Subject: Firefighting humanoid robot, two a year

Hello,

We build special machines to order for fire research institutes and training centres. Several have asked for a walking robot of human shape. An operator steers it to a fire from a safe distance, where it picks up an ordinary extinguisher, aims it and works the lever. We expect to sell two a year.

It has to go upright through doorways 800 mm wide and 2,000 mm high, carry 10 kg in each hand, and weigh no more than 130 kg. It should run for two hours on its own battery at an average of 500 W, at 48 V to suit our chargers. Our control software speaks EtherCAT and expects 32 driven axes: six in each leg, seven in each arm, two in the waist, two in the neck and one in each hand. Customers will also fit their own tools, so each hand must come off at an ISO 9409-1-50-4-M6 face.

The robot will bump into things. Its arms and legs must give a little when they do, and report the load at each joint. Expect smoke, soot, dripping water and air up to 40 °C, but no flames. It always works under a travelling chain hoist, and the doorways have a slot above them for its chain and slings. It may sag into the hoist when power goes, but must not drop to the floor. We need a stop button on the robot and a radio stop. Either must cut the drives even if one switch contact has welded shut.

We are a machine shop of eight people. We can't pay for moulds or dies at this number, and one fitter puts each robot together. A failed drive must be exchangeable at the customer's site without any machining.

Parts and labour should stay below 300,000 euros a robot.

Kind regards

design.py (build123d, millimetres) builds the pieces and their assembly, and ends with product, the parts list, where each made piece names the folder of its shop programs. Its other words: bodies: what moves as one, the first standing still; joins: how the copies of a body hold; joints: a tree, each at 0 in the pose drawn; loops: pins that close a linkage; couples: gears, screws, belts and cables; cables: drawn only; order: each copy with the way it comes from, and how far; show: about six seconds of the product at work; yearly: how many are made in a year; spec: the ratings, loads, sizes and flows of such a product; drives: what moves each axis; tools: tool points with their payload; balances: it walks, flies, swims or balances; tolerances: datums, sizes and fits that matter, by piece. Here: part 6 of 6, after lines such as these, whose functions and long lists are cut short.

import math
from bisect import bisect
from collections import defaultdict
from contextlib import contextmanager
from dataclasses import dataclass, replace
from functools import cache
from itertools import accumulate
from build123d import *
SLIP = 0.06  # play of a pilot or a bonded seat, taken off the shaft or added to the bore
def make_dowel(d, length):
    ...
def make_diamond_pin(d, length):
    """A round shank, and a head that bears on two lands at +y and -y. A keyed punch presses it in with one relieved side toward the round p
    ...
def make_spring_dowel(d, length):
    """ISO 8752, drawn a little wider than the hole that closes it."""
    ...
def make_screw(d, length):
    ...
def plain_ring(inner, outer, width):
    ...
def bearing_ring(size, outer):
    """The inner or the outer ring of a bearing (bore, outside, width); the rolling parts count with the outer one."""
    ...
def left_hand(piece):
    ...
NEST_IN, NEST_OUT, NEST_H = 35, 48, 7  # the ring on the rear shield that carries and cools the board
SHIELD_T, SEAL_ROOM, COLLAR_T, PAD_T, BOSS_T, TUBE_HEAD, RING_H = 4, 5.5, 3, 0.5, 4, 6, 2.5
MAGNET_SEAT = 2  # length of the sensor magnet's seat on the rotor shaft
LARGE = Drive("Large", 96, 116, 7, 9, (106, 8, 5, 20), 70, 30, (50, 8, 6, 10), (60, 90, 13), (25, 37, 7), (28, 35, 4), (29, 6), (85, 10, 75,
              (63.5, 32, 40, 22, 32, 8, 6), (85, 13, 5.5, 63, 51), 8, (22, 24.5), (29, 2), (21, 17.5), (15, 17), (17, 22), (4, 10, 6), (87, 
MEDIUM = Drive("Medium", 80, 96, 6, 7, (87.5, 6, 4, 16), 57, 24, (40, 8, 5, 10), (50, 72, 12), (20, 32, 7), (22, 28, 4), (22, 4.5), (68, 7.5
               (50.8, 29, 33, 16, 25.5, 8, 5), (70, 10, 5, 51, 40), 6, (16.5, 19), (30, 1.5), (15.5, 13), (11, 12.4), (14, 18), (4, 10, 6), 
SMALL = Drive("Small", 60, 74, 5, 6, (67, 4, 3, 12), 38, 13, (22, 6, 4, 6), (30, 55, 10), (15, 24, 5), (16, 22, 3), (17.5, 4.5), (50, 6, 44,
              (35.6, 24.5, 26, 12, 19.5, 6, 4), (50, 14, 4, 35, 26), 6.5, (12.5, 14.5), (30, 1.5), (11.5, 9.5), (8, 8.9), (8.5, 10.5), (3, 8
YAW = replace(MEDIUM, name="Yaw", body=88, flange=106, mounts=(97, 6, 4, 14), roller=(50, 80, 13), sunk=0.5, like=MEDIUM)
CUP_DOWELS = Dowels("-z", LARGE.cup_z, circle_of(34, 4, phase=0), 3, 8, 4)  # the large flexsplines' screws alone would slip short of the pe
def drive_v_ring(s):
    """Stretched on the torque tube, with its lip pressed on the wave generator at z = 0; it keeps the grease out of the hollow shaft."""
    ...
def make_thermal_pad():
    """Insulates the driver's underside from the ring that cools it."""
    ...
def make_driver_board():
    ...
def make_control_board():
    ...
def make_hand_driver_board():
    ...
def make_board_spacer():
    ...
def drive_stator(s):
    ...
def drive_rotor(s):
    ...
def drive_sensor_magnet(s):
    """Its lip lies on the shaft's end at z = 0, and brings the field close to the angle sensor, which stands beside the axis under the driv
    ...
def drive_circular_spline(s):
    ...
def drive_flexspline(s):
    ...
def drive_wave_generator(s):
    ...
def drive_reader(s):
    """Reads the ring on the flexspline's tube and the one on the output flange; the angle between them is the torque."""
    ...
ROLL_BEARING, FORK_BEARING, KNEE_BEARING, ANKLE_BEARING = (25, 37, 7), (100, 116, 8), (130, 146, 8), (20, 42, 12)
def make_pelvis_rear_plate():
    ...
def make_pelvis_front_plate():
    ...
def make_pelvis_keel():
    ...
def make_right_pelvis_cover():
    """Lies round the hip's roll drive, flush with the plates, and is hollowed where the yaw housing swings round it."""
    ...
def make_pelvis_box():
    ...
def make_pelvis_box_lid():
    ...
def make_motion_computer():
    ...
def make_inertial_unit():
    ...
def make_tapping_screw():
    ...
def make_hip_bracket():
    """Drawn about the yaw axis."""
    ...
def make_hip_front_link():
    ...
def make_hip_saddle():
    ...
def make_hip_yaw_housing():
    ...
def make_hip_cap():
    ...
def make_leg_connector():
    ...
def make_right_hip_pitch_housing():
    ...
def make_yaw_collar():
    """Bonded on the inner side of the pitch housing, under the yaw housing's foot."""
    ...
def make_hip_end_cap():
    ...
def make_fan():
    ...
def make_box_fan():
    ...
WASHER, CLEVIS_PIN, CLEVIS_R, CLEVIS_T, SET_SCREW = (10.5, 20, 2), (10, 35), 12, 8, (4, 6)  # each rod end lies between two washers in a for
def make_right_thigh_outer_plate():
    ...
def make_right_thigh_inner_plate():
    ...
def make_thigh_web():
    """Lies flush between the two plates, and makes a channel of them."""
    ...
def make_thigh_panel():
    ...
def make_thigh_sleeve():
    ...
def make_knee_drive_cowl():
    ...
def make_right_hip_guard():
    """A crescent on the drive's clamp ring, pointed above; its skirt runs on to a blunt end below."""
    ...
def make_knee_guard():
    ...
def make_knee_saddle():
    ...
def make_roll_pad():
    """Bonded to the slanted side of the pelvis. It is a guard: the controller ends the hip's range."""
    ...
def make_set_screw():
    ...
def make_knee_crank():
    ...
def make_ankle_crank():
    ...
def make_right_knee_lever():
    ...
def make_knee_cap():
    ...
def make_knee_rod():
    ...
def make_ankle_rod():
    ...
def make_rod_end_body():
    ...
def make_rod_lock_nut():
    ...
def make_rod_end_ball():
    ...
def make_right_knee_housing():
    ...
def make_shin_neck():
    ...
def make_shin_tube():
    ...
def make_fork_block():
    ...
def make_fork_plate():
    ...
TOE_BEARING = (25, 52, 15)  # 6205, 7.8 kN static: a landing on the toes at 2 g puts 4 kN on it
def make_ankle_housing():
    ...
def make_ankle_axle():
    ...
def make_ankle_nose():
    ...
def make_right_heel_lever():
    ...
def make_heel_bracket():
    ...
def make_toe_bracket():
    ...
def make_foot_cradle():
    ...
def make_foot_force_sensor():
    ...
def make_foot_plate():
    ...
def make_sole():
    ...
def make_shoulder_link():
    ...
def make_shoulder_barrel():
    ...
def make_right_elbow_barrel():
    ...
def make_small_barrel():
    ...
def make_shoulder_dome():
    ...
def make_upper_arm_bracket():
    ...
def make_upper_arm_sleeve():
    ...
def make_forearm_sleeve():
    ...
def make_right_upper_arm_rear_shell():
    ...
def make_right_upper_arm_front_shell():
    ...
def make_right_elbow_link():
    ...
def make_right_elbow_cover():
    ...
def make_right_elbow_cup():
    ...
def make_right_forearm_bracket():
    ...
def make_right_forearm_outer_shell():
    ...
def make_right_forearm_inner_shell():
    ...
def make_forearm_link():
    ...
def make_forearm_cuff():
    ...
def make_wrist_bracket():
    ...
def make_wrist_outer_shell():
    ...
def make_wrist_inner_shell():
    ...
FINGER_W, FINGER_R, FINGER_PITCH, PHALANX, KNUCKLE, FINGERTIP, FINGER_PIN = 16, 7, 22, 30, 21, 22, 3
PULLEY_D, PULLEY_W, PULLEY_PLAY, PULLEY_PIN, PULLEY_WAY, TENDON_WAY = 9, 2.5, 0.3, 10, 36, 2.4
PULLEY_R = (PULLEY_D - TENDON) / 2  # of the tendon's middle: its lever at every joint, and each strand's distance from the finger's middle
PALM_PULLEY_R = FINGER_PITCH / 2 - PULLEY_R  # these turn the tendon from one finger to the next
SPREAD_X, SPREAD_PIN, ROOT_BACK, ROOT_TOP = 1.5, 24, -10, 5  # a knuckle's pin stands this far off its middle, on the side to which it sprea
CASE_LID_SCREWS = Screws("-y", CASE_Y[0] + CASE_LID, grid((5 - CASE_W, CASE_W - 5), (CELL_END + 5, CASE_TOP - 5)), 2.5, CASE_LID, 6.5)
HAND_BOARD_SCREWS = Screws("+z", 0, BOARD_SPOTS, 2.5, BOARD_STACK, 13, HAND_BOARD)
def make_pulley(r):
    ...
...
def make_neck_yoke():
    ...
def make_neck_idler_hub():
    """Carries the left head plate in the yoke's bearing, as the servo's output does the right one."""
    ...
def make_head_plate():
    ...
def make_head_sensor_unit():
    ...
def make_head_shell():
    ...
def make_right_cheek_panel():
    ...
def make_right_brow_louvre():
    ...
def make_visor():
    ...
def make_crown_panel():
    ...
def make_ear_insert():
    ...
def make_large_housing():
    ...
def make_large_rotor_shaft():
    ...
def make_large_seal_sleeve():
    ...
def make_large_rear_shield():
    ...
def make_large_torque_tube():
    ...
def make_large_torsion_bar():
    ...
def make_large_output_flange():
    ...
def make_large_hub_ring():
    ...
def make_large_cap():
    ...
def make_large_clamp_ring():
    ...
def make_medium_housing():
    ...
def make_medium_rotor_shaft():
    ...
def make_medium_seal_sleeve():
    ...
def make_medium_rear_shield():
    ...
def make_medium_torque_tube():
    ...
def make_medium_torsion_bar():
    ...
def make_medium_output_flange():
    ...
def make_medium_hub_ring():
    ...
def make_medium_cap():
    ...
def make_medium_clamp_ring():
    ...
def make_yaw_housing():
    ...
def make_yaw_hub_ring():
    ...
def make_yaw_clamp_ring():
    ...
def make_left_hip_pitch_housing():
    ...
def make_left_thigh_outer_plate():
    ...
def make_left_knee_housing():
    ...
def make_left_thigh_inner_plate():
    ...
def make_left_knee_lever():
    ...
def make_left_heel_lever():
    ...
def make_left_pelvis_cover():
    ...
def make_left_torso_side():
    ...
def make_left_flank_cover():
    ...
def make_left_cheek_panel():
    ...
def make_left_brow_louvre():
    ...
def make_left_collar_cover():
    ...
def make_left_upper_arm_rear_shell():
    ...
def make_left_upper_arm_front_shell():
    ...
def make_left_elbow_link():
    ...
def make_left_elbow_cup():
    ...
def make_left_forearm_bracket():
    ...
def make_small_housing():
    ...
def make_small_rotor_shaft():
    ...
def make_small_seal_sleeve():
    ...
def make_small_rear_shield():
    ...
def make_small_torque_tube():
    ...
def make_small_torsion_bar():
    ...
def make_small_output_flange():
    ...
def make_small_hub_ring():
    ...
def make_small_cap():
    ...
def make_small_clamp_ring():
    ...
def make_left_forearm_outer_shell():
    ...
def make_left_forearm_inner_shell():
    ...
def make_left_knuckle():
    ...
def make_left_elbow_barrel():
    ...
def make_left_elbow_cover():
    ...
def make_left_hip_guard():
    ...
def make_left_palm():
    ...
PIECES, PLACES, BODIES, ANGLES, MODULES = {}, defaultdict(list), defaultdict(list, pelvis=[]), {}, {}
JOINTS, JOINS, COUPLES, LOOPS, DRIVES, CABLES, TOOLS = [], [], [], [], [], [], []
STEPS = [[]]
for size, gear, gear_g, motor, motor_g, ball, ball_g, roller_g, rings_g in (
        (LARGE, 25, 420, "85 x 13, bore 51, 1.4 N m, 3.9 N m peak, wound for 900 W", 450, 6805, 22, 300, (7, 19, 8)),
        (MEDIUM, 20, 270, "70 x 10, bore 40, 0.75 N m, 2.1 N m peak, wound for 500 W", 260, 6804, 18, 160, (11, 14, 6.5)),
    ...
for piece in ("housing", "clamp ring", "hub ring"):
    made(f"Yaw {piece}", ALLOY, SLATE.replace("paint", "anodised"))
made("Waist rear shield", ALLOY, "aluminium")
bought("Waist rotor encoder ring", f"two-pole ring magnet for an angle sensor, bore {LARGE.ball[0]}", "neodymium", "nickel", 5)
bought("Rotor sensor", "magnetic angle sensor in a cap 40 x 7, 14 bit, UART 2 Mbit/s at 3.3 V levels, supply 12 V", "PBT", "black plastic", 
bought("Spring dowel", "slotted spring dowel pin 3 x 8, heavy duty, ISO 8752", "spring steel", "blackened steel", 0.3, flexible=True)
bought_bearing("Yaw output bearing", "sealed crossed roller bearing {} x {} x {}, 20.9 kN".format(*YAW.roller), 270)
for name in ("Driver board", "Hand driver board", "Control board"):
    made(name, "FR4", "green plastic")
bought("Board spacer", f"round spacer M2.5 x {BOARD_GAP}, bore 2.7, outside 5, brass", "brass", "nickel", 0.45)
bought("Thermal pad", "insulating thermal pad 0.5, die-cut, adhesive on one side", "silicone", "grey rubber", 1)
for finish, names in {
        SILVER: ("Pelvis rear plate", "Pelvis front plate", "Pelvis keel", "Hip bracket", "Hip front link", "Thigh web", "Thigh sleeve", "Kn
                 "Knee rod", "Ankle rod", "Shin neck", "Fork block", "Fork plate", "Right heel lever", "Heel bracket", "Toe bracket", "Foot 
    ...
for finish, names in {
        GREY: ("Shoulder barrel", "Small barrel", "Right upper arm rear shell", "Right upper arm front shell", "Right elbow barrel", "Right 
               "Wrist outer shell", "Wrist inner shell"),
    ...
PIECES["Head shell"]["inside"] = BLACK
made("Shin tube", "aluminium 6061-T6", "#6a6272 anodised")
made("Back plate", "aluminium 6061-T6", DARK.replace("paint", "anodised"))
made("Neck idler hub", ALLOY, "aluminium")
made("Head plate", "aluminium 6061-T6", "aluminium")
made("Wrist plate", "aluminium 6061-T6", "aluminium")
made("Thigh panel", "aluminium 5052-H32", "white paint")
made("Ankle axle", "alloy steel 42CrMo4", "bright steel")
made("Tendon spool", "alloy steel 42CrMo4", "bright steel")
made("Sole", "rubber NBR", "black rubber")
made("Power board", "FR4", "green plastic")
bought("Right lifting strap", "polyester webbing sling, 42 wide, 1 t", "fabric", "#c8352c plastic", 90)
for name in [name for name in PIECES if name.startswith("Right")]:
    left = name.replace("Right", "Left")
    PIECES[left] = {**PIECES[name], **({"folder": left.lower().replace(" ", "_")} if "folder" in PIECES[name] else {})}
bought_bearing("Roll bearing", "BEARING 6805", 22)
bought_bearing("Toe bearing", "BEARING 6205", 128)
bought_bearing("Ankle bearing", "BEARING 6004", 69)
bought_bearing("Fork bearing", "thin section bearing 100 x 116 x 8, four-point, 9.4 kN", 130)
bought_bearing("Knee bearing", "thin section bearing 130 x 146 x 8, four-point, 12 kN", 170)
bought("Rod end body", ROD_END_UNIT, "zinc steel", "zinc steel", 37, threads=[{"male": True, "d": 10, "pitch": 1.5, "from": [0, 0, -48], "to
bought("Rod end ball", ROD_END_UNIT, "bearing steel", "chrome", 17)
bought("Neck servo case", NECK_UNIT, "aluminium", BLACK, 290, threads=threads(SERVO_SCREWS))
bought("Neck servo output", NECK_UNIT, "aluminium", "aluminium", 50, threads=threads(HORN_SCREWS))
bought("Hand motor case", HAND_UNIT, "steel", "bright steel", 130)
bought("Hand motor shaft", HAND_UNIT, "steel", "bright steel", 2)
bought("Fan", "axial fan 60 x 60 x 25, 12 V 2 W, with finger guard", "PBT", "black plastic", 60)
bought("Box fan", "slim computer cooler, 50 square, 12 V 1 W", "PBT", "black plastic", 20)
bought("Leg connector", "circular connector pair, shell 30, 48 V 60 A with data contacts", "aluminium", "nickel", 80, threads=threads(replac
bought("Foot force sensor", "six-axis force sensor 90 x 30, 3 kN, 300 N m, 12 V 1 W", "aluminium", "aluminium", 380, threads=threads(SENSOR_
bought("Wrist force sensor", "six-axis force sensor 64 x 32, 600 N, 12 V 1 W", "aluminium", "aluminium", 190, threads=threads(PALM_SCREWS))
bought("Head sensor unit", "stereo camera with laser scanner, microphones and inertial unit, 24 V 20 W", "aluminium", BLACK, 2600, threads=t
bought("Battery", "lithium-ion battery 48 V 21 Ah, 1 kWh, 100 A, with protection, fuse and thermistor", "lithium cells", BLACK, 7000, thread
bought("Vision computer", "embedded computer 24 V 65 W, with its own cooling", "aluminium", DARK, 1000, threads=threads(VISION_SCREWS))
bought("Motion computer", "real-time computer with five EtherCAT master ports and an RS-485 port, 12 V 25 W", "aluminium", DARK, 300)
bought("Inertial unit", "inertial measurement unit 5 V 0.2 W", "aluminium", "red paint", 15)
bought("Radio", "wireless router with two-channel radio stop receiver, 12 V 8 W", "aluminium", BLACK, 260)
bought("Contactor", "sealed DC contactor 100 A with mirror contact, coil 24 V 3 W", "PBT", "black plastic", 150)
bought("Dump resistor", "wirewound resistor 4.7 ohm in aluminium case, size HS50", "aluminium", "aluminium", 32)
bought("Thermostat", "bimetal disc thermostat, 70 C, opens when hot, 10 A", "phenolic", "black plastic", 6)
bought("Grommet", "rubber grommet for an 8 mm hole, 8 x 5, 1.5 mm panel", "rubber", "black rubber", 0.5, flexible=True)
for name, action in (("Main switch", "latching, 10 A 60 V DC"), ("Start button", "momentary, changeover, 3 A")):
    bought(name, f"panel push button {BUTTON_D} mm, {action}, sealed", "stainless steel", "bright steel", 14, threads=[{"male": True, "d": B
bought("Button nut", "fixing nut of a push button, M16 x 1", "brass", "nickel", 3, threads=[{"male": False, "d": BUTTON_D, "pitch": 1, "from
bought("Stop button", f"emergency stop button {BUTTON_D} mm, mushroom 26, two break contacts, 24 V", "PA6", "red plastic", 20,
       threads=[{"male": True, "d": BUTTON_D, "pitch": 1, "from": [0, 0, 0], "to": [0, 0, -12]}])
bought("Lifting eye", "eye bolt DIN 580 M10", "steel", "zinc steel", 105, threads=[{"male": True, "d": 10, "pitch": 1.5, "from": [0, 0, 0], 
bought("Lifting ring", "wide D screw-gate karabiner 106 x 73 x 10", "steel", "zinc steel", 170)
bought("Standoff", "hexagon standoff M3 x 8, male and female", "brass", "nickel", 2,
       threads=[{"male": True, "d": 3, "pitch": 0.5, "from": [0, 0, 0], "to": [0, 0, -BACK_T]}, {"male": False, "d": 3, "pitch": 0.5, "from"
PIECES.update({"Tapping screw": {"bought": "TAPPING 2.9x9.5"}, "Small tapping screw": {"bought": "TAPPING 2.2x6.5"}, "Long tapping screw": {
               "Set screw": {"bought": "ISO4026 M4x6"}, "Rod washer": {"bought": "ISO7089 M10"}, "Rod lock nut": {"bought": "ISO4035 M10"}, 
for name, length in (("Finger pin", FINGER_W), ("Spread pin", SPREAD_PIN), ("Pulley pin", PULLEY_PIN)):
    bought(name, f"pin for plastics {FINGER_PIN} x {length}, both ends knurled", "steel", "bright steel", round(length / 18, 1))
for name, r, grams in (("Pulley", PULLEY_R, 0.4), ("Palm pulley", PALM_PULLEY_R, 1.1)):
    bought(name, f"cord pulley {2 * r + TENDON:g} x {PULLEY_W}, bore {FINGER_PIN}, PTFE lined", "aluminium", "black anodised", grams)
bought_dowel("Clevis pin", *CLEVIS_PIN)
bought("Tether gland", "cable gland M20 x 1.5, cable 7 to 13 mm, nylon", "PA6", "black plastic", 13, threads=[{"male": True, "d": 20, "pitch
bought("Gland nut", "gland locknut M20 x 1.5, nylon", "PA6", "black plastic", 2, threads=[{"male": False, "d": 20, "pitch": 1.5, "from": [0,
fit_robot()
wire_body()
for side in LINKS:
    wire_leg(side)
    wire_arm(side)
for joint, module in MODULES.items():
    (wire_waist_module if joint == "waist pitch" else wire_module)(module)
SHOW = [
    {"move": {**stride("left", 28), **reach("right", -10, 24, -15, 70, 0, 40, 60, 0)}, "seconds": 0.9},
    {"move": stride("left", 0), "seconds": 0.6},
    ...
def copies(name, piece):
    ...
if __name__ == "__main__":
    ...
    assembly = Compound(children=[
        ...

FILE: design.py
        *copies("Screw M2.5x6", make_screw(2.5, 6)),  # Screw M2.5x6
        *copies("Pelvis rear plate", make_pelvis_rear_plate()),  # Pelvis rear plate
        *copies("Roll pad", make_roll_pad()),  # Roll pad
        *copies("Pelvis keel", make_pelvis_keel()),  # Pelvis keel
        *copies("Inertial unit", make_inertial_unit()),  # Inertial unit
        *copies("Pelvis front plate", make_pelvis_front_plate()),  # Pelvis front plate
        *copies("Large housing", make_large_housing()),  # Large housing
        *copies("Large lip seal", plain_ring(*LARGE.seal)),  # Large lip seal
        *copies("Large ball bearing inner", bearing_ring(LARGE.ball, False)),  # Large ball bearing inner
        *copies("Large ball bearing outer", bearing_ring(LARGE.ball, True)),  # Large ball bearing outer
        *copies("Large stator", drive_stator(LARGE)),  # Large stator
        *copies("Large rotor shaft", make_large_rotor_shaft()),  # Large rotor shaft
        *copies("Large rotor", drive_rotor(LARGE)),  # Large rotor
        *copies("Large rear shield", make_large_rear_shield()),  # Large rear shield
        *copies("Waist rotor encoder ring", plain_ring(LARGE.ball[0] + SLIP, NEST_IN - 2, MAGNET_SEAT)),  # Waist rotor encoder ring
        *copies("Large rotor encoder ring", drive_sensor_magnet(LARGE)),  # Large rotor encoder ring
        *copies("Large seal sleeve", make_large_seal_sleeve()),  # Large seal sleeve
        *copies("Waist wave generator", drive_wave_generator(LARGE)),  # Waist wave generator
        *copies("Waist circular spline", drive_circular_spline(LARGE)),  # Waist circular spline
        *copies("Large encoder reader", drive_reader(LARGE)),  # Large encoder reader
        *copies("Large torque tube", make_large_torque_tube()),  # Large torque tube
        *copies("Large torsion bar", make_large_torsion_bar()),  # Large torsion bar
        *copies("Large gear encoder ring", plain_ring(LARGE.cup[2] + 4 + SLIP, LARGE.collar + 4, RING_H)),  # Large gear encoder ring
        *copies("Large output flange", make_large_output_flange()),  # Large output flange
        *copies("Large output bearing inner", bearing_ring(LARGE.roller, False)),  # Large output bearing inner
        *copies("Large output bearing outer", bearing_ring(LARGE.roller, True)),  # Large output bearing outer
        *copies("Large hub ring", make_large_hub_ring()),  # Large hub ring
        *copies("Large link encoder ring", plain_ring(LARGE.collar, LARGE.collar + 4, RING_H)),  # Large link encoder ring
        *copies("Waist flexspline", drive_flexspline(LARGE)),  # Waist flexspline
        *copies("Large V-ring", drive_v_ring(LARGE)),  # Large V-ring
        *copies("Thermal pad", make_thermal_pad()),  # Thermal pad
        *copies("Driver board", make_driver_board()),  # Driver board
        *copies("Board spacer", make_board_spacer()),  # Board spacer
        *copies("Control board", make_control_board()),  # Control board
        *copies("Large cap", make_large_cap()),  # Large cap
        *copies("Large clamp ring", make_large_clamp_ring()),  # Large clamp ring
        *copies("Large wave generator", drive_wave_generator(LARGE)),  # Large wave generator
        *copies("Large circular spline", drive_circular_spline(LARGE)),  # Large circular spline
        *copies("Large flexspline", drive_flexspline(LARGE)),  # Large flexspline
        *copies("Left pelvis cover", make_left_pelvis_cover()),  # Left pelvis cover
        *copies("Roll bearing inner", bearing_ring(ROLL_BEARING, False)),  # Roll bearing inner
        *copies("Roll bearing outer", bearing_ring(ROLL_BEARING, True)),  # Roll bearing outer
        *copies("Hip yaw housing", make_hip_yaw_housing()),  # Hip yaw housing
        *copies("Leg connector", make_leg_connector()),  # Leg connector
        *copies("Yaw housing", make_yaw_housing()),  # Yaw housing
        *copies("Medium lip seal", plain_ring(*MEDIUM.seal)),  # Medium lip seal
        *copies("Medium ball bearing inner", bearing_ring(MEDIUM.ball, False)),  # Medium ball bearing inner
        *copies("Medium ball bearing outer", bearing_ring(MEDIUM.ball, True)),  # Medium ball bearing outer
        *copies("Medium stator", drive_stator(MEDIUM)),  # Medium stator
        *copies("Medium rotor shaft", make_medium_rotor_shaft()),  # Medium rotor shaft
        *copies("Medium rotor", drive_rotor(MEDIUM)),  # Medium rotor
        *copies("Medium rear shield", make_medium_rear_shield()),  # Medium rear shield
        *copies("Medium rotor encoder ring", drive_sensor_magnet(MEDIUM)),  # Medium rotor encoder ring
        *copies("Medium seal sleeve", make_medium_seal_sleeve()),  # Medium seal sleeve
        *copies("Medium wave generator", drive_wave_generator(MEDIUM)),  # Medium wave generator
        *copies("Medium circular spline", drive_circular_spline(MEDIUM)),  # Medium circular spline
        *copies("Medium encoder reader", drive_reader(MEDIUM)),  # Medium encoder reader
        *copies("Medium torque tube", make_medium_torque_tube()),  # Medium torque tube
        *copies("Medium torsion bar", make_medium_torsion_bar()),  # Medium torsion bar
        *copies("Medium gear encoder ring", plain_ring(MEDIUM.cup[2] + 4 + SLIP, MEDIUM.collar + 4, RING_H)),  # Medium gear encoder ring
        *copies("Medium output flange", make_medium_output_flange()),  # Medium output flange
        *copies("Yaw output bearing inner", bearing_ring(YAW.roller, False)),  # Yaw output bearing inner
        *copies("Yaw output bearing outer", bearing_ring(YAW.roller, True)),  # Yaw output bearing outer
        *copies("Yaw hub ring", make_yaw_hub_ring()),  # Yaw hub ring
        *copies("Medium link encoder ring", plain_ring(MEDIUM.collar, MEDIUM.collar + 4, RING_H)),  # Medium link encoder ring
        *copies("Medium flexspline", drive_flexspline(MEDIUM)),  # Medium flexspline
        *copies("Medium V-ring", drive_v_ring(MEDIUM)),  # Medium V-ring
        *copies("Medium cap", make_medium_cap()),  # Medium cap
        *copies("Yaw clamp ring", make_yaw_clamp_ring()),  # Yaw clamp ring
        *copies("Hip cap", make_hip_cap()),  # Hip cap
        *copies("Hip saddle", make_hip_saddle()),  # Hip saddle
        *copies("Hip bracket", make_hip_bracket()),  # Hip bracket
        *copies("Hip front link", make_hip_front_link()),  # Hip front link
        *copies("Left hip pitch housing", make_left_hip_pitch_housing()),  # Left hip pitch housing
        *copies("Yaw collar", make_yaw_collar()),  # Yaw collar
        *copies("Left hip guard", make_left_hip_guard()),  # Left hip guard
        *copies("Right hip guard", make_right_hip_guard()),  # Right hip guard
        *copies("Hip end cap", make_hip_end_cap()),  # Hip end cap
        *copies("Fork bearing inner", bearing_ring(FORK_BEARING, False)),  # Fork bearing inner
        *copies("Fork bearing outer", bearing_ring(FORK_BEARING, True)),  # Fork bearing outer
        *copies("Fan", make_fan()),  # Fan
        *copies("Left thigh outer plate", make_left_thigh_outer_plate()),  # Left thigh outer plate
        *copies("Thigh sleeve", make_thigh_sleeve()),  # Thigh sleeve
        *copies("Thigh web", make_thigh_web()),  # Thigh web
        *copies("Knee guard", make_knee_guard()),  # Knee guard
        *copies("Left knee housing", make_left_knee_housing()),  # Left knee housing
        *copies("Knee bearing inner", bearing_ring(KNEE_BEARING, False)),  # Knee bearing inner
        *copies("Knee bearing outer", bearing_ring(KNEE_BEARING, True)),  # Knee bearing outer
        *copies("Knee saddle", make_knee_saddle()),  # Knee saddle
        *copies("Shin neck", make_shin_neck()),  # Shin neck
        *copies("Left thigh inner plate", make_left_thigh_inner_plate()),  # Left thigh inner plate
        *copies("Thigh panel", make_thigh_panel()),  # Thigh panel
        *copies("Knee drive cowl", make_knee_drive_cowl()),  # Knee drive cowl
        *copies("Knee crank", make_knee_crank()),  # Knee crank
        *copies("Knee rod", make_knee_rod()),  # Knee rod
        *copies("Rod end body", make_rod_end_body()),  # Rod end body
        *copies("Rod end ball", make_rod_end_ball()),  # Rod end ball
        *copies("Rod lock nut", make_rod_lock_nut()),  # Rod lock nut
        *copies("Rod washer", plain_ring(*WASHER)),  # Rod washer
        *copies("Clevis pin", make_dowel(*CLEVIS_PIN)),  # Clevis pin
        *copies("Set screw", make_set_screw()),  # Set screw
        *copies("Left knee lever", make_left_knee_lever()),  # Left knee lever
        *copies("Knee cap", make_knee_cap()),  # Knee cap
        *copies("Shin tube", make_shin_tube()),  # Shin tube
        *copies("Fork block", make_fork_block()),  # Fork block
        *copies("Ankle housing", make_ankle_housing()),  # Ankle housing
        *copies("Ankle axle", make_ankle_axle()),  # Ankle axle
        *copies("Medium housing", make_medium_housing()),  # Medium housing
        *copies("Medium output bearing inner", bearing_ring(MEDIUM.roller, False)),  # Medium output bearing inner
        *copies("Medium output bearing outer", bearing_ring(MEDIUM.roller, True)),  # Medium output bearing outer
        *copies("Medium hub ring", make_medium_hub_ring()),  # Medium hub ring
        *copies("Medium clamp ring", make_medium_clamp_ring()),  # Medium clamp ring
        *copies("Ankle nose", make_ankle_nose()),  # Ankle nose
        *copies("Heel bracket", make_heel_bracket()),  # Heel bracket
        *copies("Foot force sensor", make_foot_force_sensor()),  # Foot force sensor
        *copies("Foot cradle", make_foot_cradle()),  # Foot cradle
        *copies("Foot plate", make_foot_plate()),  # Foot plate
        *copies("Sole", make_sole()),  # Sole
        *copies("Toe bracket", make_toe_bracket()),  # Toe bracket
        *copies("Toe bearing inner", bearing_ring(TOE_BEARING, False)),  # Toe bearing inner
        *copies("Toe bearing outer", bearing_ring(TOE_BEARING, True)),  # Toe bearing outer
        *copies("Ankle bearing inner", bearing_ring(ANKLE_BEARING, False)),  # Ankle bearing inner
        *copies("Ankle bearing outer", bearing_ring(ANKLE_BEARING, True)),  # Ankle bearing outer
        *copies("Fork plate", make_fork_plate()),  # Fork plate
        *copies("Ankle crank", make_ankle_crank()),  # Ankle crank
        *copies("Ankle rod", make_ankle_rod()),  # Ankle rod
        *copies("Left heel lever", make_left_heel_lever()),  # Left heel lever
        *copies("Right pelvis cover", make_right_pelvis_cover()),  # Right pelvis cover
        *copies("Right hip pitch housing", make_right_hip_pitch_housing()),  # Right hip pitch housing
        *copies("Right thigh outer plate", make_right_thigh_outer_plate()),  # Right thigh outer plate
        *copies("Right knee housing", make_right_knee_housing()),  # Right knee housing
        *copies("Right thigh inner plate", make_right_thigh_inner_plate()),  # Right thigh inner plate
        *copies("Right knee lever", make_right_knee_lever()),  # Right knee lever
        *copies("Right heel lever", make_right_heel_lever()),  # Right heel lever
        *copies("Pelvis box", make_pelvis_box()),  # Pelvis box
        *copies("Motion computer", make_motion_computer()),  # Motion computer
        *copies("Tapping screw", make_tapping_screw()),  # Tapping screw
        *copies("Pelvis box lid", make_pelvis_box_lid()),  # Pelvis box lid
        *copies("Box fan", make_box_fan()),  # Box fan
        *copies("Torso base", make_torso_base()),  # Torso base
        *copies("Left torso side", make_left_torso_side()),  # Left torso side
        *copies("Right torso side", make_right_torso_side()),  # Right torso side
        *copies("Vision computer", make_vision_computer()),  # Vision computer
        *copies("Torso shelf", make_torso_shelf()),  # Torso shelf
        *copies("Shoulder plate", make_shoulder_plate()),  # Shoulder plate
        *copies("Torso top", make_torso_top()),  # Torso top
        *copies("Neck servo case", make_neck_servo_case()),  # Neck servo case
        *copies("Neck servo output", make_neck_servo_output()),  # Neck servo output
        *copies("Lifting eye", make_lifting_eye()),  # Lifting eye
        *copies("Eye nut", make_eye_nut()),  # Eye nut
        *copies("Back plate", make_back_plate()),  # Back plate
        *copies("Standoff", make_standoff()),  # Standoff
        *copies("Power board", make_power_board()),  # Power board
        *copies("Contactor", make_contactor()),  # Contactor
        *copies("Radio", make_radio()),  # Radio
        *copies("Dump resistor", make_dump_resistor()),  # Dump resistor
        *copies("Thermostat", make_thermostat()),  # Thermostat
        *copies("Grommet", make_grommet()),  # Grommet
        *copies("Stop button", make_stop_button()),  # Stop button
        *copies("Back housing", make_back_housing()),  # Back housing
        *copies("Contactor cover", make_contactor_cover()),  # Contactor cover
        *copies("Back truss", make_back_truss()),  # Back truss
        *copies("Stop bracket", make_stop_bracket()),  # Stop bracket
        *copies("Stop pod", make_stop_pod()),  # Stop pod
        *copies("Tether gland", make_tether_gland()),  # Tether gland
        *copies("Gland nut", make_gland_nut()),  # Gland nut
        *copies("Right flank cover", make_right_flank_cover()),  # Right flank cover
        *copies("Left flank cover", make_left_flank_cover()),  # Left flank cover
        *copies("Chest cover", make_chest_cover()),  # Chest cover
        *copies("Main switch", make_push_button()),  # Main switch
        *copies("Button nut", make_button_nut()),  # Button nut
        *copies("Chest dome", make_chest_dome()),  # Chest dome
        *copies("Start button", make_push_button()),  # Start button
        *copies("Battery", make_battery()),  # Battery
        *copies("Neck yoke", make_neck_yoke()),  # Neck yoke
        *copies("Neck idler hub", make_neck_idler_hub()),  # Neck idler hub
        *copies("Head sensor unit", make_head_sensor_unit()),  # Head sensor unit
        *copies("Head plate", make_head_plate()),  # Head plate
        *copies("Head shell", make_head_shell()),  # Head shell
        *copies("Visor", make_visor()),  # Visor
        *copies("Crown panel", make_crown_panel()),  # Crown panel
        *copies("Right cheek panel", make_right_cheek_panel()),  # Right cheek panel
        *copies("Right brow louvre", make_right_brow_louvre()),  # Right brow louvre
        *copies("Left cheek panel", make_left_cheek_panel()),  # Left cheek panel
        *copies("Left brow louvre", make_left_brow_louvre()),  # Left brow louvre
        *copies("Ear insert", make_ear_insert()),  # Ear insert
        *copies("Left collar cover", make_left_collar_cover()),  # Left collar cover
        *copies("Shoulder link", make_shoulder_link()),  # Shoulder link
        *copies("Shoulder dome", make_shoulder_dome()),  # Shoulder dome
        *copies("Upper arm bracket", make_upper_arm_bracket()),  # Upper arm bracket
        *copies("Upper arm sleeve", make_upper_arm_sleeve()),  # Upper arm sleeve
        *copies("Left upper arm rear shell", make_left_upper_arm_rear_shell()),  # Left upper arm rear shell
        *copies("Left upper arm front shell", make_left_upper_arm_front_shell()),  # Left upper arm front shell
        *copies("Left elbow link", make_left_elbow_link()),  # Left elbow link
        *copies("Left elbow cup", make_left_elbow_cup()),  # Left elbow cup
        *copies("Left forearm bracket", make_left_forearm_bracket()),  # Left forearm bracket
        *copies("Forearm sleeve", make_forearm_sleeve()),  # Forearm sleeve
        *copies("Small housing", make_small_housing()),  # Small housing
        *copies("Small lip seal", plain_ring(*SMALL.seal)),  # Small lip seal
        *copies("Small ball bearing inner", bearing_ring(SMALL.ball, False)),  # Small ball bearing inner
        *copies("Small ball bearing outer", bearing_ring(SMALL.ball, True)),  # Small ball bearing outer
        *copies("Small stator", drive_stator(SMALL)),  # Small stator
        *copies("Small rotor shaft", make_small_rotor_shaft()),  # Small rotor shaft
        *copies("Small rotor", drive_rotor(SMALL)),  # Small rotor
        *copies("Small rear shield", make_small_rear_shield()),  # Small rear shield
        *copies("Small rotor encoder ring", drive_sensor_magnet(SMALL)),  # Small rotor encoder ring
        *copies("Small seal sleeve", make_small_seal_sleeve()),  # Small seal sleeve
        *copies("Small wave generator", drive_wave_generator(SMALL)),  # Small wave generator
        *copies("Small circular spline", drive_circular_spline(SMALL)),  # Small circular spline
        *copies("Small encoder reader", drive_reader(SMALL)),  # Small encoder reader
        *copies("Small torque tube", make_small_torque_tube()),  # Small torque tube
        *copies("Small torsion bar", make_small_torsion_bar()),  # Small torsion bar
        *copies("Small gear encoder ring", plain_ring(SMALL.cup[2] + 4 + SLIP, SMALL.collar + 4, RING_H)),  # Small gear encoder ring
        *copies("Small output flange", make_small_output_flange()),  # Small output flange
        *copies("Small output bearing inner", bearing_ring(SMALL.roller, False)),  # Small output bearing inner
        *copies("Small output bearing outer", bearing_ring(SMALL.roller, True)),  # Small output bearing outer
        *copies("Small hub ring", make_small_hub_ring()),  # Small hub ring
        *copies("Small link encoder ring", plain_ring(SMALL.collar, SMALL.collar + 4, RING_H)),  # Small link encoder ring
        *copies("Small flexspline", drive_flexspline(SMALL)),  # Small flexspline
        *copies("Small V-ring", drive_v_ring(SMALL)),  # Small V-ring
        *copies("Small cap", make_small_cap()),  # Small cap
        *copies("Small clamp ring", make_small_clamp_ring()),  # Small clamp ring
        *copies("Left forearm outer shell", make_left_forearm_outer_shell()),  # Left forearm outer shell
        *copies("Left forearm inner shell", make_left_forearm_inner_shell()),  # Left forearm inner shell
        *copies("Forearm link", make_forearm_link()),  # Forearm link
        *copies("Forearm cuff", make_forearm_cuff()),  # Forearm cuff
        *copies("Small barrel", make_small_barrel()),  # Small barrel
        *copies("Shoulder barrel", make_shoulder_barrel()),  # Shoulder barrel
        *copies("Left elbow barrel", make_left_elbow_barrel()),  # Left elbow barrel
        *copies("Left elbow cover", make_left_elbow_cover()),  # Left elbow cover
        *copies("Right elbow barrel", make_right_elbow_barrel()),  # Right elbow barrel
        *copies("Right elbow cover", make_right_elbow_cover()),  # Right elbow cover
        *copies("Wrist bracket", make_wrist_bracket()),  # Wrist bracket
        *copies("Wrist outer shell", make_wrist_outer_shell()),  # Wrist outer shell
        *copies("Wrist inner shell", make_wrist_inner_shell()),  # Wrist inner shell
        *copies("Hand adapter", make_hand_adapter()),  # Hand adapter
        *copies("Wrist force sensor", make_wrist_force_sensor()),  # Wrist force sensor
        *copies("Left palm", make_left_palm()),  # Left palm
        *copies("Hand motor case", make_hand_motor_case()),  # Hand motor case
        *copies("Hand motor shaft", make_hand_motor_shaft()),  # Hand motor shaft
        *copies("Tendon spool", make_tendon_spool()),  # Tendon spool
        *copies("Motor strap", make_motor_strap()),  # Motor strap
        *copies("Hand board case", make_hand_board_case()),  # Hand board case
        *copies("Hand driver board", make_hand_driver_board()),  # Hand driver board
        *copies("Long tapping screw", make_small_tapping_screw(HAND_BOARD_SCREWS.length)),  # Long tapping screw
        *copies("Hand board lid", make_hand_board_lid()),  # Hand board lid
        *copies("Small tapping screw", make_small_tapping_screw(CASE_LID_SCREWS.length)),  # Small tapping screw
        *copies("Pulley", make_pulley(PULLEY_R)),  # Pulley
        *copies("Palm pulley", make_pulley(PALM_PULLEY_R)),  # Palm pulley
        *copies("Spread pin", make_finger_pin(SPREAD_PIN)),  # Spread pin
        *copies("Left knuckle", make_left_knuckle()),  # Left knuckle
        *copies("Right knuckle", make_right_knuckle()),  # Right knuckle
        *copies("Wrist plate", make_wrist_plate()),  # Wrist plate
        *copies("Pulley pin", make_finger_pin(PULLEY_PIN)),  # Pulley pin
        *copies("Phalanx", make_phalanx()),  # Phalanx
        *copies("Finger pin", make_finger_pin(FINGER_W)),  # Finger pin
        *copies("Fingertip", make_fingertip()),  # Fingertip
        *copies("Lifting ring", make_lifting_ring()),  # Lifting ring
        *copies("Left lifting strap", left_hand(make_right_lifting_strap())),  # Left lifting strap
        *copies("Right collar cover", make_right_collar_cover()),  # Right collar cover
        *copies("Right upper arm rear shell", make_right_upper_arm_rear_shell()),  # Right upper arm rear shell
        *copies("Right upper arm front shell", make_right_upper_arm_front_shell()),  # Right upper arm front shell
        *copies("Right elbow link", make_right_elbow_link()),  # Right elbow link
        *copies("Right elbow cup", make_right_elbow_cup()),  # Right elbow cup
        *copies("Right forearm bracket", make_right_forearm_bracket()),  # Right forearm bracket
        *copies("Right forearm outer shell", make_right_forearm_outer_shell()),  # Right forearm outer shell
        *copies("Right forearm inner shell", make_right_forearm_inner_shell()),  # Right forearm inner shell
        *copies("Right palm", make_right_palm()),  # Right palm
        *copies("Right lifting strap", make_right_lifting_strap()),  # Right lifting strap
        *copies("Dowel 4x10", make_dowel(4, 10)),  # Dowel 4x10
        *copies("Dowel 4x24", make_dowel(4, 24)),  # Dowel 4x24
        *copies("Dowel 5x20", make_dowel(5, 20)),  # Dowel 5x20
        *copies("Dowel 6x16", make_dowel(6, 16)),  # Dowel 6x16
        *copies("Dowel 3x8", make_dowel(3, 8)),  # Dowel 3x8
        *copies("Diamond pin 4x10", make_diamond_pin(4, 10)),  # Diamond pin 4x10
        *copies("Diamond pin 4x24", make_diamond_pin(4, 24)),  # Diamond pin 4x24
        *copies("Diamond pin 6x16", make_diamond_pin(6, 16)),  # Diamond pin 6x16
        *copies("Diamond pin 3x8", make_diamond_pin(3, 8)),  # Diamond pin 3x8
        *copies("Spring dowel", make_spring_dowel(CUP_DOWELS.d, CUP_DOWELS.length)),  # Spring dowel
        *copies("Screw M6x20", make_screw(6, 20)),  # Screw M6x20
        *copies("Screw M2.5x16", make_screw(2.5, 16)),  # Screw M2.5x16
        *copies("Screw M5x16", make_screw(5, 16)),  # Screw M5x16
        *copies("Screw M4x16", make_screw(4, 16)),  # Screw M4x16
        *copies("Screw M4x14", make_screw(4, 14)),  # Screw M4x14
        *copies("Screw M6x10", make_screw(6, 10)),  # Screw M6x10
        *copies("Screw M2.5x12", make_screw(2.5, 12)),  # Screw M2.5x12
        *copies("Screw M5x20", make_screw(5, 20)),  # Screw M5x20
        *copies("Screw M3x8", make_screw(3, 8)),  # Screw M3x8
        *copies("Screw M3x12", make_screw(3, 12)),  # Screw M3x12
        *copies("Screw M5x10", make_screw(5, 10)),  # Screw M5x10
        *copies("Screw M6x16", make_screw(6, 16)),  # Screw M6x16
        *copies("Screw M5x40", make_screw(5, 40)),  # Screw M5x40
        *copies("Screw M5x30", make_screw(5, 30)),  # Screw M5x30
        *copies("Screw M5x25", make_screw(5, 25)),  # Screw M5x25
        *copies("Screw M3x10", make_screw(3, 10)),  # Screw M3x10
        *copies("Screw M4x30", make_screw(4, 30)),  # Screw M4x30
        *copies("Screw M5x12", make_screw(5, 12)),  # Screw M5x12
        *copies("Screw M3x6", make_screw(3, 6)),  # Screw M3x6
        *copies("Screw M6x12", make_screw(6, 12)),  # Screw M6x12
        *copies("Screw M8x20", make_screw(8, 20)),  # Screw M8x20
        *copies("Screw M4x12", make_screw(4, 12)),  # Screw M4x12
        *copies("Screw M4x8", make_screw(4, 8)),  # Screw M4x8
        *copies("Screw M4x25", make_screw(4, 25)),  # Screw M4x25
        *copies("Screw M2.5x8", make_screw(2.5, 8)),  # Screw M2.5x8
        *copies("Screw M4x10", make_screw(4, 10)),  # Screw M4x10
    ])

product = {
    "name": "Firefighting humanoid robot", "yearly": 2, "balances": True,
    "pieces": PIECES, "bodies": BODIES, "joins": JOINS, "joints": JOINTS, "loops": LOOPS, "couples": COUPLES, "drives": DRIVES, "tools": TOOLS,
    # Rails. Motors, 48 V 100 A peak: battery, two contactors in series, power board, a fuse for each leg (50 A), each arm (20 A), the waist (30 A) and the neck's 24 V converter.
    #   From 57.6 V a chopper turns the drives' braking energy into the dump resistor, through a 5 A fuse. The tether charges the battery through a 15 A fuse.
    #   Logic: battery, 7.5 A fuse, main switch; the power board makes 24 V (vision computer, stop circuit), 24 V for the limbs (1 A fuse each) and 12 V (motion computer, radio).
    #   Each contactor has a stop channel of its own: a contact of the stop button, one of the radio, and a relay that holds itself. One channel breaks the plus, the other the minus.
    #   The thermostat behind the dump resistor lies in the supply of both. The start button empties a capacitor into the relays: one pulse a press,
    #   which sets them only while the channels are closed and the mirror contacts show both contactors open.
    # One hybrid cable a limb carries the motor rail, the logic rail and an EtherCAT line from module to module: 28 modules and two hands.
    #   The motor rail passes from lug to lug on each driver's screw terminals; a hand's thinner cable leaves the last wrist driver by a 3 A fuse.
    #   In a module the red lead feeds the stator, and the flat lead the twin read head; the driver board itself reads the rotor's magnet, and makes its gates' 12 V from the motor rail. There are no brakes.
    #   Peak phase currents are 73, 46 and 29 A in the three sizes. Without motor power the robot must hang in its slings.
    #   Each control board has a 12 V outlet: the leg fans hang on those of hip pitch and ankle pitch, the foot and wrist force sensors on the last of their limb.
    #   The waist pitch's boards lie away from its motor: its rotor sensor takes that outlet's 12 V, and answers on its serial pair.
    #   The two neck servos are chained on one 24 V lead and on one RS-485 lead, which the power board passes on to the motion computer.
    #   The head's sensor unit hangs on the vision computer, the inertial unit and the box fan on the motion computer.
    # Plugs, ties and the braided sleeves that guard the cables at edges aren't drawn
    # Both dowels of these pairs carry load and are round: the pieces are screwed together on the bench, reamed through both, and marked as a set.
    "tolerances": {"together": [*[[f"{side} knee lever", f"{side} knee housing"] for side in ("Left", "Right")], ["Heel bracket", "Foot cradle"], ["Toe bracket", "Foot cradle"]]},
    "cables": CABLES, "order": STEPS[0],
    "spec": {"grams": 102000, "volts": 48, "watts": 500, "run_hours": 2},
    "show": SHOW,
}
